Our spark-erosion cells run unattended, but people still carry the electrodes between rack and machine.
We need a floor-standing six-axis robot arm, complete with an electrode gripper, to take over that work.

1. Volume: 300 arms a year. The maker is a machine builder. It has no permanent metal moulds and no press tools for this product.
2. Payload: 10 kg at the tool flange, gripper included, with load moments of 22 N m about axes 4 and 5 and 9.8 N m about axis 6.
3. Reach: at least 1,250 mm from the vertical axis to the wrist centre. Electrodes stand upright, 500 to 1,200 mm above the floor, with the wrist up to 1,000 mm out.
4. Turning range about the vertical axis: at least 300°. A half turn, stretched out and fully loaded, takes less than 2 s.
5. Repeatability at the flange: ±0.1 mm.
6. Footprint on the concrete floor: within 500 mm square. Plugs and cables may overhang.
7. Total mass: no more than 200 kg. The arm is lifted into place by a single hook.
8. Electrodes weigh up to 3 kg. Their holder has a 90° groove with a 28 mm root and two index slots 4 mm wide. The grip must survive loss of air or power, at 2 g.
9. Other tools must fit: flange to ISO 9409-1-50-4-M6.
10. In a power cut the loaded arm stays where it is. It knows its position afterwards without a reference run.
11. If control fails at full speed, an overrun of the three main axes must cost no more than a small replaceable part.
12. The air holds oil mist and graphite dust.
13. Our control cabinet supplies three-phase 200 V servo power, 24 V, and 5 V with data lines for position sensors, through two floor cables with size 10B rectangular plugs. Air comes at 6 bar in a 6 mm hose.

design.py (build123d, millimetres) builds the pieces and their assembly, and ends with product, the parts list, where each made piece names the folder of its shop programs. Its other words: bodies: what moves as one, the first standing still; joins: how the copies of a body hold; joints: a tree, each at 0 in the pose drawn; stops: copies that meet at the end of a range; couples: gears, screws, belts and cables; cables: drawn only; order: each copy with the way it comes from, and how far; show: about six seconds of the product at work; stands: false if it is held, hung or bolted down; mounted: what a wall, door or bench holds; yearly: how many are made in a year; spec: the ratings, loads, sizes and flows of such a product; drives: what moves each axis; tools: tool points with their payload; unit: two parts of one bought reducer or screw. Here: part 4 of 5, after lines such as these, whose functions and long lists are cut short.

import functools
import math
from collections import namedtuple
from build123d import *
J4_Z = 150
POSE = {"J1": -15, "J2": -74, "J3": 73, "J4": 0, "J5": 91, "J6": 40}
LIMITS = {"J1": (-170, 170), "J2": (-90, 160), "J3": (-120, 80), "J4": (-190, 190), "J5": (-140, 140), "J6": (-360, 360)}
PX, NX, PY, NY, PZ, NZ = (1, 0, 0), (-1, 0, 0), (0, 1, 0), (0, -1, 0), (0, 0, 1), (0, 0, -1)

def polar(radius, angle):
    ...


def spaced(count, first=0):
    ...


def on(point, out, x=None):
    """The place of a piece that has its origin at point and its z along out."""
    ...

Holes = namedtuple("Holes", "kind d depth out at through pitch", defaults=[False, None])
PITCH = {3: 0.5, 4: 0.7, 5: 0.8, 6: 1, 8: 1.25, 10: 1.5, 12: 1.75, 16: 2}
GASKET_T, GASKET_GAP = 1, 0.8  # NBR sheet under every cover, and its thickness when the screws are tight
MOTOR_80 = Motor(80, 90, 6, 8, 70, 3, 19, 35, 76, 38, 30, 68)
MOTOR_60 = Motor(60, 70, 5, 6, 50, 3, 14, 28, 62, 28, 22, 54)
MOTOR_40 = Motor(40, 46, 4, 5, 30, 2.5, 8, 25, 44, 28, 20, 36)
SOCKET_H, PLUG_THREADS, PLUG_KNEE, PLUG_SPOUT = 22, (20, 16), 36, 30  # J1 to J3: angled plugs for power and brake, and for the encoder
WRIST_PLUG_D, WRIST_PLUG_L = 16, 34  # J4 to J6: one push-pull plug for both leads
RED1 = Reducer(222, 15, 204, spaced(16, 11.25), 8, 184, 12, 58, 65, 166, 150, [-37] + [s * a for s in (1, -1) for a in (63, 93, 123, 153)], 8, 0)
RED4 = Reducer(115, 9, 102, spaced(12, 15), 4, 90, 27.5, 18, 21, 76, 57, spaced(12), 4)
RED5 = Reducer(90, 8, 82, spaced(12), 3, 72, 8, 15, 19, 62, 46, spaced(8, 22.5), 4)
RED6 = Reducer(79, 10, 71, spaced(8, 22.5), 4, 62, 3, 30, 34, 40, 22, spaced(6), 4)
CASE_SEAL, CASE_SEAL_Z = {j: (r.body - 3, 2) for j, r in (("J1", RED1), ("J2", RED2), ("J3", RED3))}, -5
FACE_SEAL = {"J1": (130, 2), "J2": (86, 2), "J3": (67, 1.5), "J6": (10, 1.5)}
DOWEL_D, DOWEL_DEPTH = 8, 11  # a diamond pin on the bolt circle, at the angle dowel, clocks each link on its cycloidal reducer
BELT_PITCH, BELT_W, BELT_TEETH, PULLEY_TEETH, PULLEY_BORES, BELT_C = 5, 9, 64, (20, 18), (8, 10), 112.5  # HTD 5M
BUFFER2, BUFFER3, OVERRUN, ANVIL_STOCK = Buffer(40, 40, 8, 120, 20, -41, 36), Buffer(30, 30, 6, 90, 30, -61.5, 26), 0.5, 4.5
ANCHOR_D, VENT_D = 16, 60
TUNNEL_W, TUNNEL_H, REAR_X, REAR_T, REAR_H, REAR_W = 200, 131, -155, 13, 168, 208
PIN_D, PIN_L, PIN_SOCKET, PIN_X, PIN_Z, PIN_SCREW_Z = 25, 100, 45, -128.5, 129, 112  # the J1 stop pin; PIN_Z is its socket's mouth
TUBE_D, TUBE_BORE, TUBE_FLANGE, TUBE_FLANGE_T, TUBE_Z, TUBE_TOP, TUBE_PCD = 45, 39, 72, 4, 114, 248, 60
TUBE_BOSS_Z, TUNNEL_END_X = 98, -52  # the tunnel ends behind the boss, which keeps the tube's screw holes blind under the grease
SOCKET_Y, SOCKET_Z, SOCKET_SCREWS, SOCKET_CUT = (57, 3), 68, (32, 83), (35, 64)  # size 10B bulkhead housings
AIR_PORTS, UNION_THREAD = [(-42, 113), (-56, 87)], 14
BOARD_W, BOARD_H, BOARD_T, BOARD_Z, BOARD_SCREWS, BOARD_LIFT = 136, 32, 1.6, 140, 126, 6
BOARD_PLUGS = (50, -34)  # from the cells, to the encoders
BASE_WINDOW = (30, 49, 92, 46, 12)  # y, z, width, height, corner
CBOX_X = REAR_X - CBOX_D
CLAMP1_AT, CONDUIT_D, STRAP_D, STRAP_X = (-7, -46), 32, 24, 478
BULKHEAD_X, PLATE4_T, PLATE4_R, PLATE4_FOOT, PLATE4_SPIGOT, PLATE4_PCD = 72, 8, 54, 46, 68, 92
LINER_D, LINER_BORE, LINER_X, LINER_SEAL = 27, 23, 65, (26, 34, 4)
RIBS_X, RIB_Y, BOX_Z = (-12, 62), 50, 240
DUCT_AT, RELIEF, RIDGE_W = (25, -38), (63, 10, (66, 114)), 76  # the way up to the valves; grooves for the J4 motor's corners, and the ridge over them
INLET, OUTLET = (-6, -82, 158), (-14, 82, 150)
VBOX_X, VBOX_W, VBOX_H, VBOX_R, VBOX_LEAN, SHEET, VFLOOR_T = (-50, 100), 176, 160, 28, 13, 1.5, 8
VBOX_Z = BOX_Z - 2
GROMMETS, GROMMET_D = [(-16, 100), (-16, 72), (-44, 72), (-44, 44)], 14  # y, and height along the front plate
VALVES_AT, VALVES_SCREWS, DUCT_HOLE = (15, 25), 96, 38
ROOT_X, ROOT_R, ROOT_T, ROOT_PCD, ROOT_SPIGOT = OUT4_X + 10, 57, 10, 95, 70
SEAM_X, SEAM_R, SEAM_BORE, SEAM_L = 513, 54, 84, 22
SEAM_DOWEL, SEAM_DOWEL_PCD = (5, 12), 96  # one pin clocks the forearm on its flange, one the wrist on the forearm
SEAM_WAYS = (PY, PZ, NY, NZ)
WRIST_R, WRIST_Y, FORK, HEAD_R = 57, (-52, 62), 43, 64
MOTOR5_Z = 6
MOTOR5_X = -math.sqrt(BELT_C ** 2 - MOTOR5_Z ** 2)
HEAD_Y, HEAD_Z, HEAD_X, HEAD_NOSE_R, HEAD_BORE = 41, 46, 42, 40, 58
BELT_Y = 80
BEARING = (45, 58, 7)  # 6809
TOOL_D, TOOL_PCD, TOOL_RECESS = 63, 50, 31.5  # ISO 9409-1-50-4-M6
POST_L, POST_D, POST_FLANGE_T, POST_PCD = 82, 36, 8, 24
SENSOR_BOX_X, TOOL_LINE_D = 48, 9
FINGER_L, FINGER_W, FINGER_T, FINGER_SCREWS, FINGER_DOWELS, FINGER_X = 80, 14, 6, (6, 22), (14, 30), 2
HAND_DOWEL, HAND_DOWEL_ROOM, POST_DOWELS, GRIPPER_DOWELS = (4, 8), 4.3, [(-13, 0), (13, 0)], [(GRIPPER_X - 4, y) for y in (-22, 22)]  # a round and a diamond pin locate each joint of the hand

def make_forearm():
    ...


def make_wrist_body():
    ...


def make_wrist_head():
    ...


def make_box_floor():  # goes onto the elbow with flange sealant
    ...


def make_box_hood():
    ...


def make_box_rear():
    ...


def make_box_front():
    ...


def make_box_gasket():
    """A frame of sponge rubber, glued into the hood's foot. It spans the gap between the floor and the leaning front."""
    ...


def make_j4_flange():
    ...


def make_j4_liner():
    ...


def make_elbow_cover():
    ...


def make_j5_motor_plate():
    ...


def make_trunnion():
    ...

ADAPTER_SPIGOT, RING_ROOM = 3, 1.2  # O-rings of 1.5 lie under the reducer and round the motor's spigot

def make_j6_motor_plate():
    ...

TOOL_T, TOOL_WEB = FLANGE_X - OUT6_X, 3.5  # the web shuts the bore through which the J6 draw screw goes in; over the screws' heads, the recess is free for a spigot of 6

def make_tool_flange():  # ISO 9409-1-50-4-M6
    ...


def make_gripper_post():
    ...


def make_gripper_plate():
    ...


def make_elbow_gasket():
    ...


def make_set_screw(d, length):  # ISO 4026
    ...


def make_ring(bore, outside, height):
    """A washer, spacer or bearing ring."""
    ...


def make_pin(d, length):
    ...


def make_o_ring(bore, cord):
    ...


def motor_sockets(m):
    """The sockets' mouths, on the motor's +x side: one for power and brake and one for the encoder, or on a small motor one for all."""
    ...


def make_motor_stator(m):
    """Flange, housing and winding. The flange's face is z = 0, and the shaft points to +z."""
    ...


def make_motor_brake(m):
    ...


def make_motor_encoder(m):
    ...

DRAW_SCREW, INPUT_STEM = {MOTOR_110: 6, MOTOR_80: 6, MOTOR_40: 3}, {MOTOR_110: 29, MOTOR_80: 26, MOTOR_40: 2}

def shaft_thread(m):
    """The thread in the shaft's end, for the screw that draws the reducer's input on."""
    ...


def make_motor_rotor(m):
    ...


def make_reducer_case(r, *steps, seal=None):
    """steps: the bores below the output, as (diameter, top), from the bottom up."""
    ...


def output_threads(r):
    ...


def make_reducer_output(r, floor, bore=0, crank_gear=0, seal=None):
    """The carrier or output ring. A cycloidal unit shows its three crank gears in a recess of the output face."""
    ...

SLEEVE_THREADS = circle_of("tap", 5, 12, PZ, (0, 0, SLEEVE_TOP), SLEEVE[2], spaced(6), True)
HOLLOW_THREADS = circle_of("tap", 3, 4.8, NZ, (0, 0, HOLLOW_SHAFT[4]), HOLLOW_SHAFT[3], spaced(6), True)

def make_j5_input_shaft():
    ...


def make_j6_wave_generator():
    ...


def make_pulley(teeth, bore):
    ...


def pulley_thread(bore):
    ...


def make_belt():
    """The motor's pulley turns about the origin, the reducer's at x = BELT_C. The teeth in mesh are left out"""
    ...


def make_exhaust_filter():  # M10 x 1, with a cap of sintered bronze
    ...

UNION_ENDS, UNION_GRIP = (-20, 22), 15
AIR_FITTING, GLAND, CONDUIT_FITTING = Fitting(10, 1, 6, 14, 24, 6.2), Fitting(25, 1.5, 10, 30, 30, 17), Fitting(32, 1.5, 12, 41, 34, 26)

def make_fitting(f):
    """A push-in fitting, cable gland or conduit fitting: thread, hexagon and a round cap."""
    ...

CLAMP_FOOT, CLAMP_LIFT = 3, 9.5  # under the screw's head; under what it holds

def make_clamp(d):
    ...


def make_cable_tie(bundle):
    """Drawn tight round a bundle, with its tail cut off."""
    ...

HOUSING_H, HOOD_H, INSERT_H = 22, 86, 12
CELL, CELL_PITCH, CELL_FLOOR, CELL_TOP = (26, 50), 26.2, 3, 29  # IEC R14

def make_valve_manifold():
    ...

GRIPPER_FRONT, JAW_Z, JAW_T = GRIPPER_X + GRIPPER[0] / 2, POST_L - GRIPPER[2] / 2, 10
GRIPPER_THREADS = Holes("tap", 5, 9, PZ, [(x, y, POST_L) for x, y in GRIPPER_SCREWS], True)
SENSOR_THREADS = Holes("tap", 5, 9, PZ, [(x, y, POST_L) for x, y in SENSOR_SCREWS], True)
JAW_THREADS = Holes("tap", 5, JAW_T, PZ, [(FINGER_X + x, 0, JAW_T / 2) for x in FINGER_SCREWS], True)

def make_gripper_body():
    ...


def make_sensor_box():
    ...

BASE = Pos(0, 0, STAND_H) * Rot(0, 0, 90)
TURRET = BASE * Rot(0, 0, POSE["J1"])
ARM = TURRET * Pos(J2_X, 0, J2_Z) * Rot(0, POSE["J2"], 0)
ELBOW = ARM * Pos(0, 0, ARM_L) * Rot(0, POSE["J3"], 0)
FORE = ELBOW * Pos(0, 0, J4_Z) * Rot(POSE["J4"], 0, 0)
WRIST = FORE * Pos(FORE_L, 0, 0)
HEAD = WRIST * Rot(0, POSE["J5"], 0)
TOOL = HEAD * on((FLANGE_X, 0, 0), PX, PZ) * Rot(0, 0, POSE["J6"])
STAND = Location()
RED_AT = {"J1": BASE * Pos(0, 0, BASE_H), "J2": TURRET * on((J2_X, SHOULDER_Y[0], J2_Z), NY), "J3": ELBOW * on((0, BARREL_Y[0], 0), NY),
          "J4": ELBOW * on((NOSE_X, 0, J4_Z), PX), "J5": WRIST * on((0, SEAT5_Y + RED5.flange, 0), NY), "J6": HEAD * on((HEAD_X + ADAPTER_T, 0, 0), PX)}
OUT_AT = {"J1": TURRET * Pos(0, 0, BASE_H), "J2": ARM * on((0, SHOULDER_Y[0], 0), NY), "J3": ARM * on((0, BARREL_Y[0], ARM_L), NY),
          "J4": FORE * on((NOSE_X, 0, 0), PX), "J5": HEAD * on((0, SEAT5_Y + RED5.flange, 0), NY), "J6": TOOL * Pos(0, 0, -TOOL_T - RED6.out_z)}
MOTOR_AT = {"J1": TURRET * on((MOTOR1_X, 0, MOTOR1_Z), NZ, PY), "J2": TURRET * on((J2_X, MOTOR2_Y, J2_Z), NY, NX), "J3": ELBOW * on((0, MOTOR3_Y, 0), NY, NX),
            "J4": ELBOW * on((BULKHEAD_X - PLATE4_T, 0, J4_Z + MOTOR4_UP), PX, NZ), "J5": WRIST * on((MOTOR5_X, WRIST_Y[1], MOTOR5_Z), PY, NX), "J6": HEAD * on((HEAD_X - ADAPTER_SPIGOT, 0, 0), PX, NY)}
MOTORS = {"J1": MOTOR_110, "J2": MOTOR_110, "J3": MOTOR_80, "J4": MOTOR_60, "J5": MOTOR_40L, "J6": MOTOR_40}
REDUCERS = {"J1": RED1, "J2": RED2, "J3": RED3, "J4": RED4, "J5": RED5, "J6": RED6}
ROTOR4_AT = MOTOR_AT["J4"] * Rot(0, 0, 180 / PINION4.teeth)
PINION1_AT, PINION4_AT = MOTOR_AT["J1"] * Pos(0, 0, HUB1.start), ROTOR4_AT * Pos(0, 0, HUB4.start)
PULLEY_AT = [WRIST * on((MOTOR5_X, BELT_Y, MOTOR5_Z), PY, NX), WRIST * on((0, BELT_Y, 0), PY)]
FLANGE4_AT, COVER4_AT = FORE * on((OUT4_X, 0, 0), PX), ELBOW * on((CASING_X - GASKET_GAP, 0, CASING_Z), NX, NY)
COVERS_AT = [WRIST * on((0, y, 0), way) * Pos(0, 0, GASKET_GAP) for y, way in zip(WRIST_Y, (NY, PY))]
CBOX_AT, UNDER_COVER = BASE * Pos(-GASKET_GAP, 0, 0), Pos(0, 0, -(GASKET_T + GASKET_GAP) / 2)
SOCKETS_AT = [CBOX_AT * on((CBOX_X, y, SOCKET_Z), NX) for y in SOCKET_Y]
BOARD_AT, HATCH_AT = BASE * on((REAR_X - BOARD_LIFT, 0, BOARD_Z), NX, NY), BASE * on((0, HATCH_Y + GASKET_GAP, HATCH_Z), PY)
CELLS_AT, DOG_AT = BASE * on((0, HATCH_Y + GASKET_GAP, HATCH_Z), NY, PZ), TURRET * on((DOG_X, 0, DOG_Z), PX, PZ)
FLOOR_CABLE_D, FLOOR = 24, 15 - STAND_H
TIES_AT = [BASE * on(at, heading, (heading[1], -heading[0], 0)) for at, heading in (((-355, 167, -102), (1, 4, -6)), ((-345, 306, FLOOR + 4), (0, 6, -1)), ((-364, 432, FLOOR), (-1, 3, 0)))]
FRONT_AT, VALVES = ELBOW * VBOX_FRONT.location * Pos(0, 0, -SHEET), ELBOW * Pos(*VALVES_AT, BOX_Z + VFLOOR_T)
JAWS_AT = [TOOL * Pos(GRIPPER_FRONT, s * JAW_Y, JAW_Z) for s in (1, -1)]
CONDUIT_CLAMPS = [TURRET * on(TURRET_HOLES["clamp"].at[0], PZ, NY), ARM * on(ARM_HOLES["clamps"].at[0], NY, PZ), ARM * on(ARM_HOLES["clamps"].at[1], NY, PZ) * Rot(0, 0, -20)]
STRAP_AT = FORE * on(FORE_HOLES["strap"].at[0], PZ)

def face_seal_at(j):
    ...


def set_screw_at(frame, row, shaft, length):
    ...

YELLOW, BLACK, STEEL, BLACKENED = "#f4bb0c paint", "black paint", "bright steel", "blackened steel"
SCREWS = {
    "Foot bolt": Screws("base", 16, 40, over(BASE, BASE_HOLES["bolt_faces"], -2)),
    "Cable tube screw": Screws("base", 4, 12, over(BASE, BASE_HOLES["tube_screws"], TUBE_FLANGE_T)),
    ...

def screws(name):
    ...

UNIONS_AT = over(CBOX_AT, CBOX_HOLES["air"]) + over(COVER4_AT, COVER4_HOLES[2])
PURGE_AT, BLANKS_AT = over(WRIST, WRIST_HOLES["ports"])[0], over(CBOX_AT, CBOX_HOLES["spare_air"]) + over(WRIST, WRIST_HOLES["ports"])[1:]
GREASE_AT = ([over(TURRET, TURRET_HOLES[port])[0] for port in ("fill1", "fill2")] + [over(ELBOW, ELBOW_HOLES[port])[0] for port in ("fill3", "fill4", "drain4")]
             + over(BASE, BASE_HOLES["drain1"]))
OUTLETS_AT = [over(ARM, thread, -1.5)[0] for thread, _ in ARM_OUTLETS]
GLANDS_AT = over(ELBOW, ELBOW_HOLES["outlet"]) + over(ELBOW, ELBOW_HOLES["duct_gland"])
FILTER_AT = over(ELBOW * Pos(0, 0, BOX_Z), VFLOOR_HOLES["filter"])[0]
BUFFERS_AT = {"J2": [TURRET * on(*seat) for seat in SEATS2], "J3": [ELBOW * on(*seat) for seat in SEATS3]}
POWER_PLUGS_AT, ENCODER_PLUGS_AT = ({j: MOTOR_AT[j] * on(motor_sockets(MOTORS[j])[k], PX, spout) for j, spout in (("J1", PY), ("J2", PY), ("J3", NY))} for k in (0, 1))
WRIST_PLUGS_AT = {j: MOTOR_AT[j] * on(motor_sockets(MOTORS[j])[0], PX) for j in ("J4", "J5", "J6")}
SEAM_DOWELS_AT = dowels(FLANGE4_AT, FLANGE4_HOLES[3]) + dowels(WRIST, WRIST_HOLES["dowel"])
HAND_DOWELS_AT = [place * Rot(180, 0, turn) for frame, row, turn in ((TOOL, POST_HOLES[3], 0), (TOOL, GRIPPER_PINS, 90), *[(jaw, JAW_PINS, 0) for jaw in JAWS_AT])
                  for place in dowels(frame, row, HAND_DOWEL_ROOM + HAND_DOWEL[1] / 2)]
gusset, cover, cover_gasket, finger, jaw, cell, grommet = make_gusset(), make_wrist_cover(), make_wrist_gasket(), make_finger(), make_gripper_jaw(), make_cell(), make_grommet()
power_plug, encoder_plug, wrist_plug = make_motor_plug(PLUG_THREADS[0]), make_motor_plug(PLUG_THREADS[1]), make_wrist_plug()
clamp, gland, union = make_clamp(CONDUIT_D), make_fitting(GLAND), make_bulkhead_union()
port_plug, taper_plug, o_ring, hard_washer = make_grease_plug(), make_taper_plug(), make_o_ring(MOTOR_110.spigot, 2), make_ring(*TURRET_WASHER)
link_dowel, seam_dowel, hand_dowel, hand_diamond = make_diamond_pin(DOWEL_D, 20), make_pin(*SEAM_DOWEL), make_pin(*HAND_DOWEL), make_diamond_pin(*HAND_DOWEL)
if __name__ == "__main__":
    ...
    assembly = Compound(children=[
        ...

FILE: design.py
        MOTOR_AT["J4"] * Pos(0, 0, 0.6) * make_o_ring(MOTOR_60.spigot, 1.5),  # J4 motor O-ring-1
        RED_AT["J4"] * Pos(0, 0, -0.6) * make_o_ring(RED4.body, 1.5),  # J4 case O-ring-1
        COVER4_AT * make_elbow_cover(),  # Elbow cover-1
        COVER4_AT * UNDER_COVER * make_elbow_gasket(),  # Elbow gasket-1
        ELBOW * Pos(0, 0, BOX_Z) * make_box_floor(),  # Box floor-1
        FILTER_AT * make_exhaust_filter(),  # Exhaust filter-1
        ELBOW * make_box_hood(),  # Box hood-1
        ELBOW * on((VBOX_X[0], 0, VBOX_Z), PX) * make_box_rear(),  # Box rear-1
        FRONT_AT * make_box_front(),  # Box front-1
        ELBOW * make_box_gasket(),  # Box gasket-1
        *[FRONT_AT * Pos(y, up, SHEET) * grommet for y, up in GROMMETS],  # Grommet
        VALVES * make_valve_manifold(),  # Valve manifold-1
        FLANGE4_AT * make_j4_flange(),  # J4 flange-1

        FORE * on((LINER_X, 0, 0), PX) * make_j4_liner(),  # J4 liner-1
        FORE * make_forearm(),  # Forearm-1
        STRAP_AT * make_clamp(STRAP_D),  # Cable strap-1
        STRAP_AT * on((14, 0, CLAMP_LIFT + STRAP_D / 2), PX) * make_cable_tie(STRAP_D - 0.8),  # Tool cable tie-1
        *[place * seam_dowel for place in SEAM_DOWELS_AT],  # Seam dowel
        WRIST * make_wrist_body(),  # Wrist body-1
        *[place * cover for place in COVERS_AT],  # Wrist cover
        *[place * UNDER_COVER * cover_gasket for place in COVERS_AT],  # Wrist gasket
        *[place * union for place in UNIONS_AT],  # Air union
        PURGE_AT * make_fitting(AIR_FITTING),  # Air fitting-1
        *[place * port_plug for place in BLANKS_AT],  # Air port plug
        RED_AT["J5"] * make_reducer_case(RED5, (PULLEY_BORES[1] + 0.1, -3.2), (49.6, 7)),  # J5 reducer case-1
        OUT_AT["J5"] * make_reducer_output(RED5, 7),  # J5 reducer output-1
        RED_AT["J5"] * make_j5_input_shaft(),  # J5 reducer input-1
        MOTOR_AT["J5"] * make_j5_motor_plate(),  # J5 motor plate-1
        PULLEY_AT[0] * make_pulley(PULLEY_TEETH[0], PULLEY_BORES[0]),  # Motor pulley-1
        PULLEY_AT[1] * make_pulley(PULLEY_TEETH[1], PULLEY_BORES[1]),  # Reducer pulley-1
        *[set_screw_at(place, pulley_thread(bore), bore, 5) * make_set_screw(3, 5) for place, bore in zip(PULLEY_AT, PULLEY_BORES)],  # Pulley set screw
        WRIST * on((MOTOR5_X, BELT_Y, MOTOR5_Z), PY, (-MOTOR5_X, 0, -MOTOR5_Z)) * make_belt(),  # J5 belt-1
        WRIST * on((0, WRIST_Y[0], 0), PY) * make_trunnion(),  # Trunnion-1
        WRIST * on((0, -HEAD_Y, 0), PY) * make_ring(BEARING[0], BEARING[0] + 6, BEARING[2]),  # Head bearing inner ring-1
        HEAD * on((0, -HEAD_Y, 0), PY) * make_ring(BEARING[0] + 6.1, *BEARING[1:]),  # Head bearing outer ring-1
        HEAD * make_wrist_head(),  # Wrist head-1
        HEAD * on((HEAD_X, 0, 0), PX) * make_j6_motor_plate(),  # J6 motor plate-1
        RED_AT["J6"] * make_reducer_case(RED6, (16.1, 2.8), (41.6, 14.2)),  # J6 reducer case-1
        OUT_AT["J6"] * make_reducer_output(RED6, 14.2, 8, seal=FACE_SEAL["J6"]),  # J6 reducer output-1
        face_seal_at("J6") * make_o_ring(*FACE_SEAL["J6"]),  # J6 output O-ring-1
        MOTOR_AT["J6"] * Pos(0, 0, RING_ROOM / 2) * make_o_ring(MOTOR_40.spigot, 1.5),  # J6 motor O-ring-1
        RED_AT["J6"] * Pos(0, 0, -RED6.depth - RING_ROOM / 2) * make_o_ring(RED6.body - 3, 1.5),  # J6 case O-ring-1
        MOTOR_AT["J6"] * make_j6_wave_generator(),  # J6 reducer input-1
        TOOL * Pos(0, 0, -TOOL_T) * make_tool_flange(),  # Tool flange-1
        TOOL * Pos(TOOL_PCD / 2, 0, -6) * make_pin(6, 12),  # Flange dowel-1
        TOOL * make_gripper_post(),  # Gripper post-1
        *[place * hand_dowel for place in HAND_DOWELS_AT[::2]],  # Hand dowel
        *[place * hand_diamond for place in HAND_DOWELS_AT[1::2]],  # Hand diamond pin
        TOOL * Pos(0, 0, POST_L) * make_gripper_plate(),  # Gripper plate-1
        TOOL * make_gripper_body(),  # Gripper body-1
        TOOL * make_sensor_box(),  # Sensor box-1
        *[place * jaw for place in JAWS_AT],  # Gripper jaw
        JAWS_AT[0] * Pos(FINGER_X, 0, JAW_T / 2) * finger,  # Finger-1
        JAWS_AT[1] * on((FINGER_X, 0, JAW_T / 2 + FINGER_T), NZ) * finger,  # Finger-2
        *[place * power_plug for place in POWER_PLUGS_AT.values()],  # Power plug
        *[place * encoder_plug for place in ENCODER_PLUGS_AT.values()],  # Encoder plug
        *[place * wrist_plug for place in WRIST_PLUGS_AT.values()],  # Wrist plug
        MOTOR_AT["J1"] * make_motor_stator(MOTORS["J1"]),  # J1 motor stator-1
        MOTOR_AT["J1"] * make_motor_brake(MOTORS["J1"]),  # J1 motor brake-1
        MOTOR_AT["J1"] * make_motor_encoder(MOTORS["J1"]),  # J1 motor encoder-1
        MOTOR_AT["J1"] * make_motor_rotor(MOTORS["J1"]),  # J1 motor rotor-1
        MOTOR_AT["J2"] * make_motor_stator(MOTORS["J2"]),  # J2 motor stator-1
        MOTOR_AT["J2"] * make_motor_brake(MOTORS["J2"]),  # J2 motor brake-1
        MOTOR_AT["J2"] * make_motor_encoder(MOTORS["J2"]),  # J2 motor encoder-1
        MOTOR_AT["J2"] * make_motor_rotor(MOTORS["J2"]),  # J2 motor rotor-1
        MOTOR_AT["J3"] * make_motor_stator(MOTORS["J3"]),  # J3 motor stator-1
        MOTOR_AT["J3"] * make_motor_brake(MOTORS["J3"]),  # J3 motor brake-1
        MOTOR_AT["J3"] * make_motor_encoder(MOTORS["J3"]),  # J3 motor encoder-1
        MOTOR_AT["J3"] * make_motor_rotor(MOTORS["J3"]),  # J3 motor rotor-1
        MOTOR_AT["J4"] * make_motor_stator(MOTORS["J4"]),  # J4 motor stator-1
        MOTOR_AT["J4"] * make_motor_brake(MOTORS["J4"]),  # J4 motor brake-1
        MOTOR_AT["J4"] * make_motor_encoder(MOTORS["J4"]),  # J4 motor encoder-1
        ROTOR4_AT * make_motor_rotor(MOTORS["J4"]),  # J4 motor rotor-1
        MOTOR_AT["J5"] * make_motor_stator(MOTORS["J5"]),  # J5 motor stator-1
        MOTOR_AT["J5"] * make_motor_brake(MOTORS["J5"]),  # J5 motor brake-1
        MOTOR_AT["J5"] * make_motor_encoder(MOTORS["J5"]),  # J5 motor encoder-1
        MOTOR_AT["J5"] * make_motor_rotor(MOTORS["J5"]),  # J5 motor rotor-1
        MOTOR_AT["J6"] * make_motor_stator(MOTORS["J6"]),  # J6 motor stator-1
        MOTOR_AT["J6"] * make_motor_brake(MOTORS["J6"]),  # J6 motor brake-1
        MOTOR_AT["J6"] * make_motor_encoder(MOTORS["J6"]),  # J6 motor encoder-1
        MOTOR_AT["J6"] * make_motor_rotor(MOTORS["J6"]),  # J6 motor rotor-1
        *screws("Foot bolt"),  # Foot bolt
        *screws("Cable tube screw"),  # Cable tube screw
        *screws("J1 case screw"),  # J1 case screw
        *screws("Connector box screw"),  # Connector box screw
        *screws("Connector screw"),  # Connector screw
        *screws("Board screw"),  # Board screw
        *screws("Battery case screw"),  # Battery case screw
        *screws("Hatch screw"),  # Hatch screw
        *screws("Earth screw"),  # Earth screw
        *screws("Centre gear screw"),  # Centre gear screw
        *screws("Turret screw"),  # Turret screw
        *screws("Dog screw"),  # Dog screw
        *screws("J1 motor screw"),  # J1 motor screw
        *screws("J2 motor screw"),  # J2 motor screw
        *screws("J2 case screw"),  # J2 case screw
        *screws("J2 draw screw"),  # J2 draw screw
        *screws("J2 arm screw"),  # J2 arm screw
        *screws("J3 arm screw"),  # J3 arm screw
        *screws("Turret clamp screw"),  # Turret clamp screw
        *screws("Arm clamp screw"),  # Arm clamp screw
        *screws("J3 case screw"),  # J3 case screw
        *screws("J3 motor screw"),  # J3 motor screw
        *screws("J3 draw screw"),  # J3 draw screw
        *screws("J4 case screw"),  # J4 case screw
        *screws("J4 wheel screw"),  # J4 wheel screw
        *screws("J4 motor screw"),  # J4 motor screw
        *screws("J4 plate screw"),  # J4 plate screw
        *screws("Elbow cover screw"),  # Elbow cover screw
        *screws("Blanking screw"),  # Blanking screw
        *screws("Box floor screw"),  # Box floor screw
        *screws("Valve screw"),  # Valve screw
        *screws("Hood screw"),  # Hood screw
        *screws("J4 flange screw"),  # J4 flange screw
        *screws("Forearm screw"),  # Forearm screw
        *screws("Wrist screw"),  # Wrist screw
        *screws("Strap screw"),  # Strap screw
        *screws("J5 case screw"),  # J5 case screw
        *screws("J5 motor screw"),  # J5 motor screw
        *screws("J5 plate screw"),  # J5 plate screw
        *screws("Trunnion screw"),  # Trunnion screw
        *screws("Wrist cover screw"),  # Wrist cover screw
        *screws("Head screw"),  # Head screw
        *screws("J6 motor screw"),  # J6 motor screw
        *screws("J6 draw screw"),  # J6 draw screw
        *screws("J6 case screw"),  # J6 case screw
        *screws("Tool flange screw"),  # Tool flange screw
        *screws("Post screw"),  # Post screw
        *screws("Gripper plate screw"),  # Gripper plate screw
        *screws("Gripper screw"),  # Gripper screw
        *screws("Right finger screw"),  # Right finger screw
        *screws("Left finger screw"),  # Left finger screw
    ])


# ================================================================ the product
def point(frame, *p):
    return [round(v, 3) for v in (frame * Pos(*p)).position]


def way(frame, direction):
    return [round(v, 6) for v in ((frame * Pos(*direction)).position - frame.position).normalized()]


def copies(name, count=1, first=1):
    return [f"{name}-{k}" for k in range(first, first + count)]


def one(*names):
    return [f"{name}-1" for name in names]


def female(row):
    return [{"male": False, "d": row.d, "pitch": row.pitch or PITCH[row.d], "from": list(p), "to": list(Vector(p) - Vector(row.out) * row.depth)} for p in row.at]


def male(d, length, pitch=None):
    return [{"male": True, "d": d, "pitch": pitch or PITCH[d], "from": [0, 0, 0], "to": [0, 0, -length]}]


def bought(name, material, finish, grams, **more):
    return {"bought": name, "material": material, "finish": finish, "grams": grams, **more}


MADE = {
    ("mild steel S235", BLACK): ("Floor plate", "Column", "Gusset", "Top plate"),
    ("cast iron", YELLOW): ("Base",),
    ("ductile iron", YELLOW): ("Lower arm",),
    ("aluminium A356", YELLOW): ("Connector box", "Turret", "Elbow housing", "Forearm", "Wrist body", "Wrist cover", "Wrist head"),
    ("case-hardening steel 16MnCr5", STEEL): ("Centre gear", "J1 pinion", "J4 wheel", "J4 pinion"),
    ("steel C45", BLACKENED): ("Cable tube", "Trunnion", "Tool flange"),
    ("steel C45", YELLOW): ("J4 flange", "Stop dog"),
    ("mild steel S235", YELLOW): ("Stop pin",),
    ("aluminium 6061-T6", YELLOW): ("Elbow cover", "J6 motor plate", "Battery hatch"),
    ("aluminium 6061-T6", "aluminium"): ("J4 motor plate", "Box floor", "Gripper post", "Gripper plate"),
    ("aluminium 5052-H32", YELLOW): ("Box hood", "Box rear", "Box front"),
    ("mild steel S235", BLACKENED): ("J5 motor plate", "J4 liner"),
    ("stainless steel 304", "stainless steel"): ("Finger",),
    ("rubber", "black rubber"): ("Connector gasket", "Hatch gasket", "Elbow gasket", "Wrist gasket", "Box gasket"),
    ("FR4", "green plastic"): ("Backup board",),
}
pieces = {name: {"folder": name.lower().replace(" ", "_"), "material": material, "finish": finish} for (material, finish), names in MADE.items() for name in names}
pieces |= {name: {"bought": f"ISO4762 M{s.d}x{s.length}", "finish": s.finish} for name, s in SCREWS.items()}

# watts, rated N m, brake N m, grams
MOTOR_DATA = {"J1": (1200, 4, 8, 7000), "J2": (1200, 4, 8, 7000), "J3": (750, 2.4, 3.2, 3400), "J4": (400, 1.27, 1.5, 1500), "J5": (150, 0.48, 0.5, 750), "J6": (100, 0.32, 0.35, 600)}
# name, and grams of case, output and input
REDUCER_DATA = {"J1": ("cycloidal reducer, hollow, 222 across, with main bearings, 52 to 1, 490 N m, bore 48", 6000, 8000, 900),
                "J2": ("cycloidal reducer, 190 across, with main bearings, 153 to 1, 412 N m", 4200, 4800, 250),
                "J3": ("cycloidal reducer, 145 across, with main bearings, 121 to 1, 167 N m", 2200, 2300, 200),
                "J4": ("strain wave reducer, size 25 with hollow shaft and crossed roller bearing, 50 to 1, 39 N m", 1400, 480, 220),
                "J5": ("strain wave reducer, flat unit 20 with input shaft and crossed roller bearing, 80 to 1, 24 N m", 560, 260, 130),
                "J6": ("strain wave reducer, unit 17 with crossed roller bearing, 50 to 1, 16 N m", 400, 220, 60)}
for j, m in MOTORS.items():
    watts, torque, holds, grams = MOTOR_DATA[j]
    name = f"AC servo motor {m.frame} frame, 200 V {watts} W, {torque} N m, 5000 rpm, with shaft seal, 24 V brake {holds} N m and absolute encoder"
    sockets = [female(Holes("tap", d, 10, PX, [mouth], pitch=1)) for d, mouth in zip(PLUG_THREADS, motor_sockets(m))] if m.frame > 60 else [[], []]
    pieces[f"{j} motor stator"] = bought(name, "steel", BLACK, round(0.55 * grams))
    pieces[f"{j} motor brake"] = bought(name, "steel", BLACK, round(0.2 * grams), threads=sockets[0])
    pieces[f"{j} motor encoder"] = bought(name, "aluminium", BLACK, round(0.05 * grams), threads=sockets[1])
    pieces[f"{j} motor rotor"] = bought(name, "steel", STEEL, round(0.2 * grams), threads=female(shaft_thread(m)) if m in DRAW_SCREW else [])
    name, *grams = REDUCER_DATA[j]
    pieces[f"{j} reducer case"] = bought(name, "alloy steel", "grey steel" if j in ("J5", "J6") else YELLOW, grams[0])
    pieces[f"{j} reducer output"] = bought(name, "alloy steel", STEEL, grams[1], threads=female(output_threads(REDUCERS[j])))
    pieces[f"{j} reducer input"] = bought(name, "alloy steel", STEEL, grams[2], threads={"J1": female(SLEEVE_THREADS), "J4": female(HOLLOW_THREADS)}.get(j, []))

CONNECTORS = {"Power": "modular male insert with 6 contacts of 40 A, 8 of 16 A, 12 of 10 A and earth, 250 V", "Signal": "female insert with 42 gold-plated contacts of 10 A and screen"}
for use, insert in CONNECTORS.items():
    name = f"heavy-duty connector set, size 10B, IP65, {insert}, with coding pin, sealed bulkhead housing, hood and gland"
    pieces |= {f"{use} housing": bought(name, "aluminium", "grey paint", 190), f"{use} hood": bought(name, "aluminium", "grey paint", 200), f"{use} gland": bought(name, "PA6", "black plastic", 25)}
AIR_GRIPPER = "pneumatic parallel gripper, two cylinders of bore 20, 6 bar, stroke 7 mm a jaw, with closing springs of 80 N a jaw and position sensors"
pieces |= {
    "Anchor stud": bought("bonded floor anchor stud M16", "steel", "zinc steel", 86, threads=male(ANCHOR_D, -55)),
    "Anchor washer": bought("large washer 17 x 44 x 3", "steel", "zinc steel", 30),
    "Anchor nut": {"bought": "ISO4032 M16", "finish": "zinc steel"},
    "Foot washer": {"bought": "ISO7089 M16", "finish": BLACKENED},
    "Turret washer": bought("hardened washer 8.4 x 16 x 1.6, 300 HV", "steel", BLACKENED, 2),
    "Base dowel": {"bought": f"ISO2338 {DOWEL_D}x24"},
    "Diamond pin": bought(f"diamond locating pin {DOWEL_D} x 24, hardened", "steel", STEEL, 8),
    "Link dowel": bought(f"diamond locating pin {DOWEL_D} x 20, hardened", "steel", STEEL, 7),
    "Seam dowel": {"bought": "ISO2338 {}x{}".format(*SEAM_DOWEL)},
    "Hand dowel": {"bought": "ISO2338 {}x{}".format(*HAND_DOWEL)},
    "Hand diamond pin": bought("diamond locating pin {} x {}, hardened".format(*HAND_DOWEL), "steel", STEEL, 0.8),
    "Tool cable tie": bought("cable tie 4.8 x 120, nylon, 220 N", "PA6", "white plastic", 0.8, flexible=True),
    "Board spacer": bought("spacer sleeve 3.2 x 6 x 6", "brass", "brass", 1),
    "Battery case": bought("battery holder with spring clips for four C cells, 6 V", "PP", "black plastic", 45),
    "Battery cap": bought("snap-on cap of the battery holder", "PP", "black plastic", 10),
    "Cell": bought("alkaline cell LR14, 1.5 V, for encoder backup", "steel", "zinc steel", 68),
    "Earth terminal": bought("ring terminal M4, bare, for protective earth", "copper", "tin", 0.6),
    **{f"{j} buffer": bought(f"stop buffer of solid polyurethane, 95 Shore A, {b.d} x {b.length}, on a steel plate with stud M{b.stud}", "polyurethane", "#e8b31a plastic", grams, threads=male(b.stud, 2 * b.stud))
       for j, b, grams in (("J2", BUFFER2, 80), ("J3", BUFFER3, 35))},
    "Tube O-ring": {"bought": f"ORING {TUBE_D}x2"},
    **{f"{j} {where} O-ring": {"bought": "ORING {}x{}".format(*size)} for where, sizes in (("case", CASE_SEAL), ("output", FACE_SEAL)) for j, size in sizes.items()},
    "J1 set screw": {"bought": "ISO4026 M5x8"},
    "J4 set screw": {"bought": "ISO4026 M4x6"},
    "Pulley set screw": {"bought": "ISO4026 M3x5"},
    "J1 shaft seal": bought("rotary shaft seal 45 x 62 x 8, type A, nbr", "rubber NBR", "black rubber", 20),
    "Motor O-ring": {"bought": "ORING 95x2"},
    **{f"{name} O-ring": {"bought": f"ORING {bore}x1.5"}
       for name, bore in (("J3", MOTOR_80.spigot), ("J4 motor", MOTOR_60.spigot), ("J4 case", RED4.body), ("J6 motor", MOTOR_40.spigot), ("J6 case", RED6.body - 3))},
    "J4 shaft seal": bought("rotary shaft seal {} x {} x {}, nbr".format(*LINER_SEAL), "rubber NBR", "black rubber", 3),
    "Pin set screw": {"bought": "ISO4026 M6x12"},
    "Outlet plug": bought("taper screw plug DIN906 M10x1, steel, hexagon socket 5", "steel", YELLOW, 4, threads=male(10, 8, 1)),
    "Grease plug": bought("screw plug DIN 908 M10x1 with seal", "steel", YELLOW, 7, threads=male(10, 8, 1)),
    "Air port plug": bought("screw plug DIN 908 M10x1 with seal, nickel-plated", "brass", "nickel", 7, threads=male(10, 8, 1)),
    "Air union": bought("push-in bulkhead union M14x1, for 6 mm hose at both ends", "brass", "nickel", 34, threads=male(UNION_THREAD, 8, 1)),
    "Air fitting": bought("push-in stud fitting M10x1 for 6 mm hose", "brass", "nickel", 16, threads=male(10, AIR_FITTING.reach, 1)),
    "Exhaust filter": bought("breather plug M10x1 with filter of sintered bronze", "brass", "brass", 14, threads=male(10, 7, 1)),
    "Cable gland": bought("cable gland M25x1.5 with a multi-hole seal", "PA6", "black plastic", 20, threads=male(GLAND.thread, GLAND.reach, GLAND.pitch)),
    "Conduit fitting": bought("conduit gland M32x1.5", "PA6", "black plastic", 35, threads=male(CONDUIT_FITTING.thread, CONDUIT_FITTING.reach, CONDUIT_FITTING.pitch)),
    "Conduit clamp": bought("hinged conduit clamp 32", "PA6", "black plastic", 16),
    "Cable strap": bought("hinged cable clamp 24", "PA6", "black plastic", 12),
    "Power plug": bought("keyed angled servo plug M20, 6 poles, 250 V 20 A", "zinc", "black plastic", 80, threads=male(PLUG_THREADS[0], 9, 1)),
    "Encoder plug": bought("keyed angled encoder plug M16, 8 poles, screened", "zinc", "black plastic", 50, threads=male(PLUG_THREADS[1], 9, 1)),
    "Wrist plug": bought("keyed latching push-pull servo plug, 6 poles of 250 V 10 A and 6 screened encoder poles, for two leads", "PA6", "black plastic", 14),
    "Grommet": bought("rubber grommet for a 14 mm hole, 14 x 8, 1.5 mm panel", "rubber", "black rubber", 2),
    "Valve manifold": bought("valve manifold, 24 V 1 W a coil, with inlet check valve, detented double-solenoid 5/2 valve, 3/2 purge valve, purge regulator 0.1 bar with 0.4 mm orifice and relief, and sensor terminals",
                             "aluminium", "light grey plastic", 480),
    "Motor pulley": bought("timing pulley HTD 5M, 20 teeth, 9 mm belt, bore 8, keyway", "aluminium", "aluminium", 26, threads=female(pulley_thread(PULLEY_BORES[0]))),
    "Reducer pulley": bought("timing pulley HTD 5M, 18 teeth, 9 mm belt, bore 10, keyway", "aluminium", "aluminium", 21, threads=female(pulley_thread(PULLEY_BORES[1]))),
    "J5 belt": bought(f"timing belt HTD 5M, {BELT_W} wide, endless, {BELT_PITCH * BELT_TEETH} long, {BELT_TEETH} teeth", "rubber", "black rubber", 11),
    "Head bearing inner ring": bought("ball bearing 6809-2RS, 45 x 58 x 7", "bearing steel", STEEL, 18),
    "Head bearing outer ring": bought("ball bearing 6809-2RS, 45 x 58 x 7", "bearing steel", STEEL, 22),
    "Flange dowel": {"bought": "ISO2338 6x12"},
    "Gripper body": bought(AIR_GRIPPER, "aluminium", "aluminium", 330, threads=female(GRIPPER_THREADS)),
    "Gripper jaw": bought(AIR_GRIPPER, "steel", STEEL, 38, threads=female(JAW_THREADS)),
    "Sensor box": bought("sensor junction box with plug, 24 V, two inputs", "aluminium", "grey steel", 90, threads=female(SENSOR_THREADS)),
}


def motor_case(j):
    return one(f"{j} motor stator", f"{j} motor brake", f"{j} motor encoder")


def motor(j):
    return motor_case(j) + one(f"{j} motor rotor")


def reducer(j):
    return one(f"{j} reducer case", f"{j} reducer output", f"{j} reducer input")


def hand_pins(*pairs):
    return [f"{name}-{k}" for k in pairs for name in ("Hand dowel", "Hand diamond pin")]


bodies = {
    "base": one("Floor plate", "Base", "J1 reducer case"),
    "turret": one("Turret", "J1 reducer output", "J1 shaft seal", "J2 reducer case", "Conduit clamp", "Stop dog", "Link dowel", "J1 output O-ring", "J2 case O-ring") + motor_case("J1") + motor_case("J2")
    + copies("Motor O-ring", 2) + copies("J2 buffer", 2) + copies("Grease plug", 2) + copies("Power plug", 2) + copies("Encoder plug", 2) + copies("Turret washer", len(RED1.out_angles)),
    "J1 input": one("J1 reducer input", "Centre gear"),
    "J1 rotor": one("J1 motor rotor", "J1 pinion", "J1 set screw"),
    "J2 rotor": one("J2 motor rotor", "J2 reducer input"),
    "lower arm": one("Lower arm", "J2 reducer output", "J3 reducer output", "J2 output O-ring", "J3 output O-ring") + copies("Link dowel", 2, 2) + copies("Outlet plug", 2) + copies("Conduit clamp", 2, 2),
    "elbow": one("Elbow housing", "J3 reducer case", "J3 O-ring", "J3 case O-ring", "J4 reducer case", "J4 motor plate", "Elbow cover", "Conduit fitting", "Box floor", "Box hood", "Box rear", "Box front", "Valve manifold")
    + one("J4 shaft seal", "J4 motor O-ring", "J4 case O-ring", "Elbow gasket", "Box gasket", "Exhaust filter", "Wrist plug") + motor_case("J3") + motor_case("J4")
    + copies("J3 buffer", 2) + copies("Cable gland", 2) + copies("Grommet", 4) + copies("Grease plug", 3, 3) + ["Power plug-3", "Encoder plug-3", "Air union-2"],
    "J3 rotor": one("J3 motor rotor", "J3 reducer input"),
    "J4 input": one("J4 reducer input", "J4 wheel"),
    "J4 rotor": one("J4 motor rotor", "J4 pinion", "J4 set screw"),
    "forearm": one("Forearm", "J4 reducer output", "J4 flange", "J4 liner", "Cable strap", "Wrist body", "J5 reducer case", "J5 motor plate", "J5 belt", "Trunnion", "Head bearing inner ring")
    + one("Air fitting", "Tool cable tie") + motor_case("J5") + copies("Wrist cover", 2) + copies("Wrist gasket", 2) + copies("Seam dowel", 2) + ["Air port plug-2", "Wrist plug-2"],
    "J5 input": one("J5 reducer input", "Reducer pulley") + ["Pulley set screw-2"],
    "J5 rotor": one("J5 motor rotor", "Motor pulley", "Pulley set screw"),
    "head": one("Wrist head", "J5 reducer output", "Head bearing outer ring", "J6 motor plate", "J6 reducer case", "J6 motor O-ring", "J6 case O-ring") + motor_case("J6") + ["Wrist plug-3"],
    "J6 rotor": one("J6 motor rotor", "J6 reducer input"),
    "flange": one("Tool flange", "J6 reducer output", "J6 output O-ring", "Flange dowel", "Gripper post", "Gripper plate", "Gripper body", "Sensor box") + hand_pins(1, 2),
    "right jaw": ["Gripper jaw-1", "Finger-1"] + hand_pins(3),
    "left jaw": ["Gripper jaw-2", "Finger-2"] + hand_pins(4),
}
for name, s in SCREWS.items():
    bodies[s.body] += copies(name, len(s.places))


def hinge(name, parent, child, frame, axis):
    limits = {"range": [limit - POSE[name] for limit in LIMITS[name]]} if name in LIMITS else {}
    return {"name": name, "type": "hinge", "on": parent, "moves": child, "at": point(frame, 0, 0, 0), "axis": way(frame, axis), **limits}


def put(names, frame, direction, travel):
    return {"put": names, "from": way(frame, direction), "travel": travel}


def moves(frame, *steps):
    return [list(Vector(way(frame, direction)) * travel) for direction, travel in steps]


def each(name, places, travel, first=1):
    """Copies that go in one by one, each along its own axis."""
    return [put([f"{name}-{k}"], place, PZ, travel) for k, place in enumerate(places, first)]


def fasten(*names, clear=10):
    """One step for each direction in which screws of these names go in."""
    steps = {}
    for name in names:
        for copy, place in zip(copies(name, len(SCREWS[name].places)), SCREWS[name].places):
            steps.setdefault((name, *(round(v, 3) for v in way(place, PZ))), put([], place, PZ, SCREWS[name].length + clear))["put"].append(copy)
    return list(steps.values())


def sealed(j):
    """A cycloidal reducer gets its two O-rings on the bench."""
    return {"group": f"{j} reducer", "steps": [{"put": reducer(j)}, put(one(f"{j} case O-ring"), RED_AT[j], NZ, 15), put(one(f"{j} output O-ring"), RED_AT[j], PZ, 20)]}


def pinned(group, host, *pairs):
    return {"group": group, "steps": [{"put": [host]}, put(hand_pins(*pairs), TOOL, NZ, 15)]}


order = [
    {"put": one("Floor plate")}, put(one("Column"), STAND, PZ, 50),
    *[put([gusset], Rot(0, 0, a), (1, 0, 1), 50) for gusset, a in zip(copies("Gusset", 4), spaced(4))], put(one("Top plate"), STAND, PZ, 50),
    *[put(copies(name, 8), STAND, PZ, 60) for name in ("Anchor stud", "Anchor washer", "Anchor nut")],
    put(one("Base dowel", "Diamond pin"), BASE, PZ, 20), put(one("Base"), BASE, PZ, 50), put(copies("Foot washer", 4), BASE, PZ, 20), *fasten("Foot bolt"),
    # J1
    put(one("Tube O-ring"), BASE, PZ, 30), put(one("Cable tube"), BASE, PZ, 50), *fasten("Cable tube screw"), sealed("J1"), put(["@J1 reducer"], BASE, PZ, 140), *fasten("J1 case screw"),
    put(one("Centre gear"), BASE, PZ, 50), *fasten("Centre gear screw"), put(one("Stop pin"), BASE, PZ, 90), put(one("Pin set screw"), BASE, NX, 20),
    {"group": "turret", "steps": [{"put": one("Turret")}, put(one("J1 shaft seal", "Link dowel"), BASE, NZ, 90), put(one("Stop dog"), TURRET, PX, 30), *fasten("Dog screw")]},
    put(["@turret"], BASE, PZ, 110), put(copies("Turret washer", len(RED1.out_angles)), BASE, PZ, 35), *fasten("Turret screw"), put(one("Motor O-ring"), BASE, PZ, 20),
    {"group": "J1 drive", "steps": [{"put": motor("J1")}, put(one("J1 pinion"), PINION1_AT, PZ, 40), put(one("J1 set screw"), PINION1_AT, NX, 20)]},
    put(["@J1 drive"], BASE, PZ, 70), *fasten("J1 motor screw"),
    # J2
    sealed("J2"), put(["@J2 reducer"], TURRET, NY, 60), *fasten("J2 case screw"), put(["Motor O-ring-2"], TURRET, PY, 50), put(motor("J2"), TURRET, PY, 90), *fasten("J2 motor screw", "J2 draw screw"),
    *each("J2 buffer", BUFFERS_AT["J2"], 25), {"put": one("Conduit clamp"), "path": moves(TURRET, (PZ, 10), (NY, 120))}, *fasten("Turret clamp screw"),
    {"group": "lower arm", "steps": [{"put": one("Lower arm")}, put(copies("Link dowel", 2, 2), ARM, PY, 20), put(copies("Conduit clamp", 2, 2), ARM, NY, 20), *fasten("Arm clamp screw")]},
    put(["@lower arm"], ARM, NY, 80), *fasten("J2 arm screw"),
    # J3 and J4
    {"group": "J4 plate", "steps": [{"put": one("J4 motor plate")}, put(one("J4 shaft seal"), ELBOW, PX, 15), put(one("J4 motor O-ring"), ELBOW, NX, 10)]},
    {"group": "J4 drive", "steps": [{"put": motor("J4")}, put(one("J4 pinion"), ELBOW, PX, 30), put(one("J4 set screw"), PINION4_AT, NX, 20), put(["@J4 plate"], ELBOW, PX, 40), *fasten("J4 motor screw")]},
    {"group": "J4 gearing", "steps": [{"put": reducer("J4")}, put(one("J4 wheel"), ELBOW, NX, 20), *fasten("J4 wheel screw")]},
    {"group": "J4 shaft", "steps": [{"put": one("J4 flange")}, put(one("J4 liner", "Seam dowel"), FORE, PX, 100)]},
    sealed("J3"),
    {"group": "elbow", "steps": [
        {"put": one("Elbow housing")}, put(["@J3 reducer"], ELBOW, NY, 70), *fasten("J3 case screw"), put(one("J3 O-ring"), ELBOW, PY, 80), put(motor("J3"), ELBOW, PY, 110), *fasten("J3 motor screw", "J3 draw screw"),
        *each("J3 buffer", BUFFERS_AT["J3"], 45), put(one("J4 case O-ring"), ELBOW, PX, 10), put(["@J4 gearing"], ELBOW, PX, 60), *fasten("J4 case screw"),
        put(["@J4 drive"], ELBOW, NX, 150), *fasten("J4 plate screw"), put(["@J4 shaft"], FORE, PX, 90), *fasten("J4 flange screw"),
        put(one("Conduit fitting"), ELBOW, NY, 20), *each("Cable gland", GLANDS_AT, 20),
        {"put": one("Wrist plug"), "path": moves(ELBOW, (NZ, 12), (NX, 70))}]},
    put(["@elbow"], ELBOW, PY, 80), *fasten("J3 arm screw"), put(one("Forearm"), FORE, PX, 30),
    *[{"put": copies("Forearm screw", 2, 2 * k + 1), "path": moves(FORE, (PX, 22), (out, 22))} for k, out in enumerate(SEAM_WAYS)],
    # J5 and J6
    {"group": "J5 drive", "steps": [{"put": one("J5 motor plate")}, put(motor("J5"), WRIST, NY, 40), *fasten("J5 motor screw"), put(one("Motor pulley"), WRIST, PY, 30), put(["Pulley set screw-1"], PULLEY_AT[0], NX, 10)]},
    {"group": "J6 drive", "steps": [{"put": one("J6 motor plate")}, put(one("J6 motor O-ring"), HEAD, NX, 10), put(motor("J6"), HEAD, NX, 40), *fasten("J6 motor screw"), put(one("J6 case O-ring"), HEAD, PX, 25)]},
    {"group": "trunnion", "steps": [{"put": one("Trunnion")}, put(one("Head bearing inner ring", "Head bearing outer ring"), WRIST, PY, 20)]},
    {"group": "tool flange", "steps": [{"put": one("Tool flange")}, put(one("Flange dowel"), TOOL, PZ, 15)]},  # pressed on an anvil, so that no force passes through the J6 bearing
    {"group": "wrist", "steps": [
        {"put": one("Wrist body")}, put(one("Wrist head"), WRIST, PX, 130), put(reducer("J5"), WRIST, PY, 40), *fasten("J5 case screw"), *fasten("Head screw", clear=90),
        put(["@trunnion"], WRIST, NY, 30), *fasten("Trunnion screw"),
        put(["@J6 drive"], HEAD, PX, 120), put(reducer("J6"), HEAD, PX, 30), *fasten("J6 case screw"), *fasten("J6 draw screw", clear=30),
        put(one("J6 output O-ring"), TOOL, PZ, 10), put(["@tool flange"], TOOL, PZ, 20), *fasten("Tool flange screw"),
        put(["@J5 drive"], WRIST, PY, 120), *each("Wrist plug", [WRIST_PLUGS_AT["J5"], WRIST_PLUGS_AT["J6"]], 75, 2), put(["Seam dowel-2"], WRIST, NX, 30),
        # With the motor slid forward, the endless belt is laid round both pulleys, and the reducer's pulley goes onto its shaft together with it
        put(one("Reducer pulley"), WRIST, PY, 30), {"put": one("J5 belt"), "in_place": "wound"}, put(["Pulley set screw-2"], PULLEY_AT[1], NX, 10), *fasten("J5 plate screw")]},
    put(["@wrist"], FORE, PX, 40), *fasten("Wrist screw"),
    # grease, harness, covers, valve box and gripper
    *each("Grease plug", GREASE_AT, 15), *each("Outlet plug", OUTLETS_AT, 15), *each("Power plug", POWER_PLUGS_AT.values(), 15), *each("Encoder plug", ENCODER_PLUGS_AT.values(), 15),
    *each("Wrist gasket", COVERS_AT, 40), *each("Wrist cover", COVERS_AT, 40), *fasten("Wrist cover screw"),
    put(one("Elbow gasket"), ELBOW, NX, 30), put(one("Elbow cover"), ELBOW, NX, 30), *fasten("Elbow cover screw", "Blanking screw"),
    put(one("Earth terminal"), BASE, NX, 10), *fasten("Earth screw"), put(copies("Board spacer", 2), BASE, NX, 10), put(one("Backup board"), BASE, NX, 20), *fasten("Board screw"),
    {"group": "connector box", "steps": [{"put": one("Connector box")}, *[put(one(f"{use} housing", f"{use} hood", f"{use} gland"), BASE, NX, 30) for use in CONNECTORS], *fasten("Connector screw")]},
    put(one("Connector gasket"), BASE, NX, 30), put(["@connector box"], BASE, NX, 60), *fasten("Connector box screw"),
    *each("Air union", UNIONS_AT, 30), *each("Air fitting", [PURGE_AT], 15), *each("Air port plug", BLANKS_AT, 15),
    put(one("Box floor"), ELBOW, PZ, 20), *fasten("Box floor screw"), *each("Exhaust filter", [FILTER_AT], 10), put(one("Valve manifold"), ELBOW, PZ, 20), *fasten("Valve screw"),
    {"group": "hood", "steps": [{"put": one("Box hood")}, put(one("Box rear"), ELBOW, NX, 20), put(one("Box front"), ELBOW, PX, 20), put(copies("Grommet", 4), FRONT_AT, PZ, 10), put(one("Box gasket"), ELBOW, NZ, 20)]},
    put(["@hood"], ELBOW, PZ, 120), *fasten("Hood screw"), put(one("Cable strap"), FORE, PZ, 10), *fasten("Strap screw"),
    put(one("Gripper post"), TOOL, PZ, 20), *fasten("Post screw"),
    pinned("hand plate", "Gripper plate-1", 1, 2), put(["@hand plate"], TOOL, PZ, 20), *fasten("Gripper plate screw"),
    put(one("Gripper body") + copies("Gripper jaw", 2), TOOL, NZ, 20), put(one("Sensor box"), TOOL, NY, 70), *fasten("Gripper screw"),
    pinned("right finger", "Finger-1", 3), pinned("left finger", "Finger-2", 4), put(["@right finger"], TOOL, PZ, 30), put(["@left finger"], TOOL, PZ, 30), *fasten("Right finger screw", "Left finger screw"),
    {"group": "battery", "steps": [{"put": one("Battery hatch")}, put(one("Battery case"), CELLS_AT, PZ, 20), *fasten("Battery case screw"),
                                   *[put([cell], CELLS_AT, PZ, 30) for cell in copies("Cell", 4)], put(one("Battery cap"), CELLS_AT, PZ, 20)]},
    put(one("Hatch gasket"), BASE, PY, 20), put(["@battery"], BASE, PY, 50), *fasten("Hatch screw"),
    {"put": one("Tool cable tie"), "in_place": "tied"},
]

# Supply rails, all from the controller's cabinet, whose two-channel stop circuit cuts the servo and brake rails:
#   servo    3 x 200 V from one amplifier an axis; peak 18 A (J1, J2), 13 A (J3), 8 A (J4), 5 A (J5), 3 A (J6)    power connector
#   brakes   24 V, 3 A in all, from the brake relays                                                             power connector
#   encoders 5 V, 0.8 A and serial data from the amplifiers; 6 V backup from the cells through the backup board  signal connector
#   tool     24 V, 1 A: three valve outputs and two sensor inputs                                                signal connector
# Each motor has a power and brake lead from the power connector (4 x 1.5 + 2 x 0.5 mm2 for J1 to J3, 4 x 0.5 + 2 x 0.25 for J4 to J6), with its earth,
# and a screened encoder lead from the signal connector, behind which the backup lead is spliced into all six. The cells are changed with the controller on.
# Power contacts: J1 and J2 on 40 A; J3 and J4 on 16 A; J5, J6 and the brakes on 10 A, with the brakes' return on 16 A.
# The tool lead ends at the valve manifold, from which two hoses and a sensor lead go to the gripper. Without power its valve stays as it is, and without air its springs hold the load.
# A third hose holds the wrist at 0.1 bar at most, with 10 litres a minute from the purge regulator; that air leaves through J4 and the conduit.
LINKS = {"base": BASE, "turret": TURRET, "lower arm": ARM, "elbow": ELBOW, "forearm": FORE, "head": HEAD, "flange": TOOL}


def via(body, *points, frame=None):
    """Points of a cable's way on a body: x, y, z and, where it matters, the direction."""
    frame = frame or LINKS[body]
    return [[body, point(frame, *p[:3]), way(frame, p[3]) if len(p) > 3 else None] for p in points]


def aimed(stops):
    """Gives each point that has no direction that of its neighbours."""
    steps = [(Vector(b[1]) - Vector(a[1])).normalized() for a, b in zip(stops, stops[1:])]
    return [[body, at, heading or [round(v, 4) for v in (before + after).normalized()]] for (body, at, heading), before, after in zip(stops, [steps[0], *steps], [*steps, steps[-1]])]


def beside(stops, radius, angle):
    """A way that runs alongside another, in a bundle."""
    across_it, shifted = Vector(way(BASE, PX)), []
    for body, at, heading in aimed(stops):
        along = Vector(heading)
        across_it = (across_it - along * across_it.dot(along)).normalized()
        u, v = polar(radius, angle)
        shifted.append([body, [round(c, 2) for c in Vector(at) + across_it * u + along.cross(across_it) * v], heading])
    return shifted


def lead(d, *ways, finish="black rubber"):
    return {"d": d, "finish": finish, "through": aimed([stop for part in ways for stop in part])}


def tool_line(sleeved, bare, d=4):
    """A thin grey line that runs in a black sleeve for most of its way. Sealant closes the sleeve's end in the valve box."""
    stops = aimed(sleeved + bare)
    return lead(d, stops, finish="light grey plastic"), lead(TOOL_LINE_D, stops[1:len(sleeved)])

def from_connector(k, y, z):
    """From an insert through the base's window, under the stop pin's boss."""
    return via("base", (INSERT_X, SOCKET_Y[k] + y, SOCKET_Z + z, PX), *[(x, SOCKET_Y[k] + y, BASE_WINDOW[1] + 0.75 * z, PX) for x in (REAR_X, PIN_X + 22)])


def into_plug(body, place):
    return via(body, (PLUG_SPOUT, 0, PLUG_KNEE, NX), frame=place)


def into_wrist_plug(j, body, frame, beside_axis):
    """One of the two leads that enter a wrist plug side by side."""
    (_, end, heading), = via(body, (0, 0, WRIST_PLUG_L, NZ), frame=WRIST_PLUGS_AT[j])
    return [[body, list(Vector(end) + Vector(way(frame, beside_axis)) * 3), heading]]


def in_clamp(body, place, d, y=0, z=0, end=9):
    return via(body, *[(x, y, CLAMP_LIFT + d / 2 + z, PX) for x in (-9, end)], frame=place)


def from_valves(k, x, z, flank=-17):
    y, up = GROMMETS[k]
    return via("elbow", (x, flank, z, NY), frame=VALVES) + via("elbow", (y, up, -6, PZ), (y, up, 8, PZ), frame=FRONT_AT)


def in_strap(y, z):
    return in_clamp("forearm", STRAP_AT, STRAP_D, y, z, 17)


def along_floor(x, y):
    return [stop for tie in TIES_AT for stop in via("base", (x, y, 0, PZ), frame=tie)] + via("base", (x - 12, y, 92), frame=TIES_AT[-1])


def floor_tie(place):
    """A nylon tie, drawn tight round both floor cables and the air hose."""
    half = FLOOR_CABLE_D / 2
    bights = [(s * half + x, y, 0, (-y / (half + 1), x / (half + 1), 0)) for s, angles in ((1, (-90, 0, 90)), (-1, (90, 180, 270)), (1, (270,))) for x, y in (polar(half + 1, a) for a in angles)]
    return lead(3, via("base", *bights, frame=place), finish="white plastic")


INSERT_X = CBOX_X - GASKET_GAP + INSERT_H
# The loops are cut for the joints' whole ranges: the conduit's are 420 long at J2 and 375 at J3, and those of the tool lines over 500 at J4.
J1_BORE = via("base", (0, 0, TUBE_BOSS_Z, PZ)) + via("turret", (0, 0, TUBE_TOP - 6, PZ))
CONDUIT = (in_clamp("turret", CONDUIT_CLAMPS[0], CONDUIT_D) + via("turret", (30, -214, 288, (4, -9, 0))) + via("lower arm", (-48, -209, 18, (1, 9, 3)))
           + in_clamp("lower arm", CONDUIT_CLAMPS[1], CONDUIT_D) + via("lower arm", (-60, -164, 270)) + in_clamp("lower arm", CONDUIT_CLAMPS[2], CONDUIT_D)
           + via("elbow", (0, -246, 58, (-5, 0, 9)), (INLET[0], INLET[1] - CONDUIT_FITTING.length, INLET[2], PY)))
TRUNK = J1_BORE + CONDUIT + via("elbow", (INLET[0], INLET[1] + 14, INLET[2], PY))
# The J3 power lead is the trunk's core. Nine strands lie round it, counted at the elbow from the front over the top.
STRANDS = sorted((beside(TRUNK, 8.5, a) for a in spaced(9)), key=lambda s: Vector(way(ELBOW, PX)).get_signed_angle(Vector(s[-1][1]) - Vector(TRUNK[-1][1]), Vector(way(ELBOW, NY))) % 360)


def through_gland(x, z):
    return via("elbow", *[(OUTLET[0] + x, OUTLET[1] + y, OUTLET[2] + z, PY) for y in (-16, GLAND.length)])


def through_j4(y, z, at_wrist):
    return via("elbow", (BULKHEAD_X - PLATE4_T - 4, y, J4_Z + z, PX)) + via("forearm", (ROOT_X + 10, y, z, PX), (SEAM_X - SEAM_L, *at_wrist, PX))


def up_to_valves(x, z):
    return via("elbow", *[(DUCT_AT[0] + x, DUCT_AT[1], up, PZ) for up in (205, BOX_Z + GLAND.length)], (DUCT_AT[0] + x, VALVES_AT[1] - 17, BOX_Z + VFLOOR_T + z, PY))


def to_j4(s):
    return via("elbow", (3 * s - 2, -44, 131), (3 * s + 5, -18, 106, PY)) + into_wrist_plug("J4", "elbow", ELBOW, (s, 0, 0))


def to_j5(s):
    return through_j4(3 * s, 3, (11 + 3 * s, MOTOR5_Z)) + into_wrist_plug("J5", "forearm", WRIST, (0, s, 0))


def to_j6(s):
    """Over the J5 motor, out through the right cheek, and in a free loop under the cover to the plug on the J5 axis."""
    loop = via("forearm", (-140, -14, 33 + 3 * s, PX), (-104, -50, 32 + 3 * s, NY), (-72, -73, 22 + 3 * s), (-20, -76, 3 + 3 * s, (5, 0, -1)), frame=WRIST)
    return through_j4(3 * s, -3, (-12, 10 + 3 * s)) + loop + into_wrist_plug("J6", "head", WRIST, (0, 0, s))


def in_union(body, k, end):
    """A hose from its stop in a union out through the inner (0) or the outer (1) end."""
    sense = 2 * end - 1
    return via(body, *[(0, 0, UNION_ENDS[end] - sense * deep, (0, 0, sense)) for deep in (UNION_GRIP, 0)], frame=UNIONS_AT[k])


def backwards(stops):
    return [[body, at, [-c for c in heading]] for body, at, heading in stops[::-1]]


cables = [
    lead(FLOOR_CABLE_D, via("base", (0, 0, HOOD_H, PZ), frame=SOCKETS_AT[0]), via("base", (-370, 102, 2)), along_floor(12, 0)),
    lead(FLOOR_CABLE_D, via("base", (0, 0, HOOD_H, PZ), frame=SOCKETS_AT[1]), via("base", (-384, 70, 0)), along_floor(-12, 0)),
    lead(6, in_union("base", 0, 1), via("base", (-330, -10, 104), (-390, 94, 16)), along_floor(0, -9), finish="grey plastic"),
    *map(floor_tie, TIES_AT),
    lead(CONDUIT_D, CONDUIT, finish="black plastic"),
    # J1 to J6: power and brake, then encoder
    lead(8, from_connector(0, 8, 20), beside(J1_BORE, 15.4, 165), via("turret", (-16, 30, 290), (-22, 96, 348)), into_plug("turret", POWER_PLUGS_AT["J1"])),
    lead(5, from_connector(1, 8, 15), beside(J1_BORE, 15.4, 130), via("turret", (-12, 24, 312), (-16, 78, 386)), into_plug("turret", ENCODER_PLUGS_AT["J1"])),
    lead(8, from_connector(0, 8, -20), beside(J1_BORE, 15.4, 60), via("turret", (6, 50, 282), (26, 120, 322)), into_plug("turret", POWER_PLUGS_AT["J2"])),
    lead(5, from_connector(1, 8, -15), beside(J1_BORE, 15.4, 95), via("turret", (-3, 54, 278), (30, 150, 310)), into_plug("turret", ENCODER_PLUGS_AT["J2"])),
    lead(8, from_connector(0, -8, 0), beside(TRUNK, 0, 0), through_gland(0, -3.6), via("elbow", (-38, 138, 122), (-80, 104, 84)), into_plug("elbow", POWER_PLUGS_AT["J3"])),
    lead(5, from_connector(1, 8, 5), STRANDS[3], through_gland(3.3, 3), via("elbow", (-30, 146, 128), (-80, 128, 80)), into_plug("elbow", ENCODER_PLUGS_AT["J3"])),
    lead(5, from_connector(0, -8, 20), STRANDS[5], to_j4(-1)),
    lead(5, from_connector(1, -8, 15), STRANDS[6], to_j4(1)),
    lead(5, from_connector(0, 8, 0), STRANDS[0], to_j5(-1)),
    lead(5, from_connector(1, 8, -5), STRANDS[1], to_j5(1)),
    lead(5, from_connector(0, -8, -20), STRANDS[8], to_j6(-1)),
    lead(5, from_connector(1, -8, -5), STRANDS[7], to_j6(1)),
    # tool lead, and the air's way: base, gland, elbow cover, valves
    lead(6, from_connector(1, -8, -15), STRANDS[2], up_to_valves(-4, 52)),
    lead(6, in_union("base", 0, 0), via("base", (-172, -40, 94, NZ), (-168, -22, 66, (1, 3, -3)), (-152, -11, 58, PX), (PIN_X + 22, -11, 58, PX)), STRANDS[4], through_gland(-3.3, 3),
         via("elbow", (-46, 138, 148), (-92, 90, 140), (-104, 40, 144)), backwards(in_union("elbow", 1, 1))),
    lead(6, in_union("elbow", 1, 0), via("elbow", (-10, -14, 142), (16, -34, 166)), up_to_valves(4, 52)),
    # encoder backup and earth
    lead(3, via("base", (0, 50, CELL_TOP + 1.5, PZ), frame=CELLS_AT), via("base", (-20, 80, 30), (-70, 64, 24), (-120, 70, 44), (REAR_X, 70, 54, NX), (-176, 36, 58), (-184, 24, 104), (-190, -24, 128)), via("base", (BOARD_PLUGS[0], 0, BOARD_T + 7, NZ), frame=BOARD_AT), finish="red plastic"),
    lead(5, via("base", (BOARD_PLUGS[1], 0, BOARD_T + 7, PZ), frame=BOARD_AT), via("base", (-186, 26, 124), (-182, 12, 104)), via("base", (INSERT_X, SOCKET_Y[1], SOCKET_Z + 24, NX))),
    lead(4, via("base", (INSERT_X, SOCKET_Y[0], SOCKET_Z - 27, PX), (REAR_X - 3, 37, 19)), finish="green plastic"),
    # from the valves: sensor lead and two hoses to the gripper, purge hose to the wrist
    *tool_line(from_valves(0, 0, 80, -11) + via("elbow", (180, -22, 305)) + via("forearm", (224, -147, 149), (270, -197, 156), (379, -118, 119)) + in_strap(5, 5)
               + via("forearm", (555, 42, 90), (566, 116, 40), (592, 168, -200), (640, 172, -385)),
               via("forearm", (700, 116, -365)) + via("flange", (-50, -20, 84), (SENSOR_BOX_X - 14, -23, POST_L - 12, PX))),
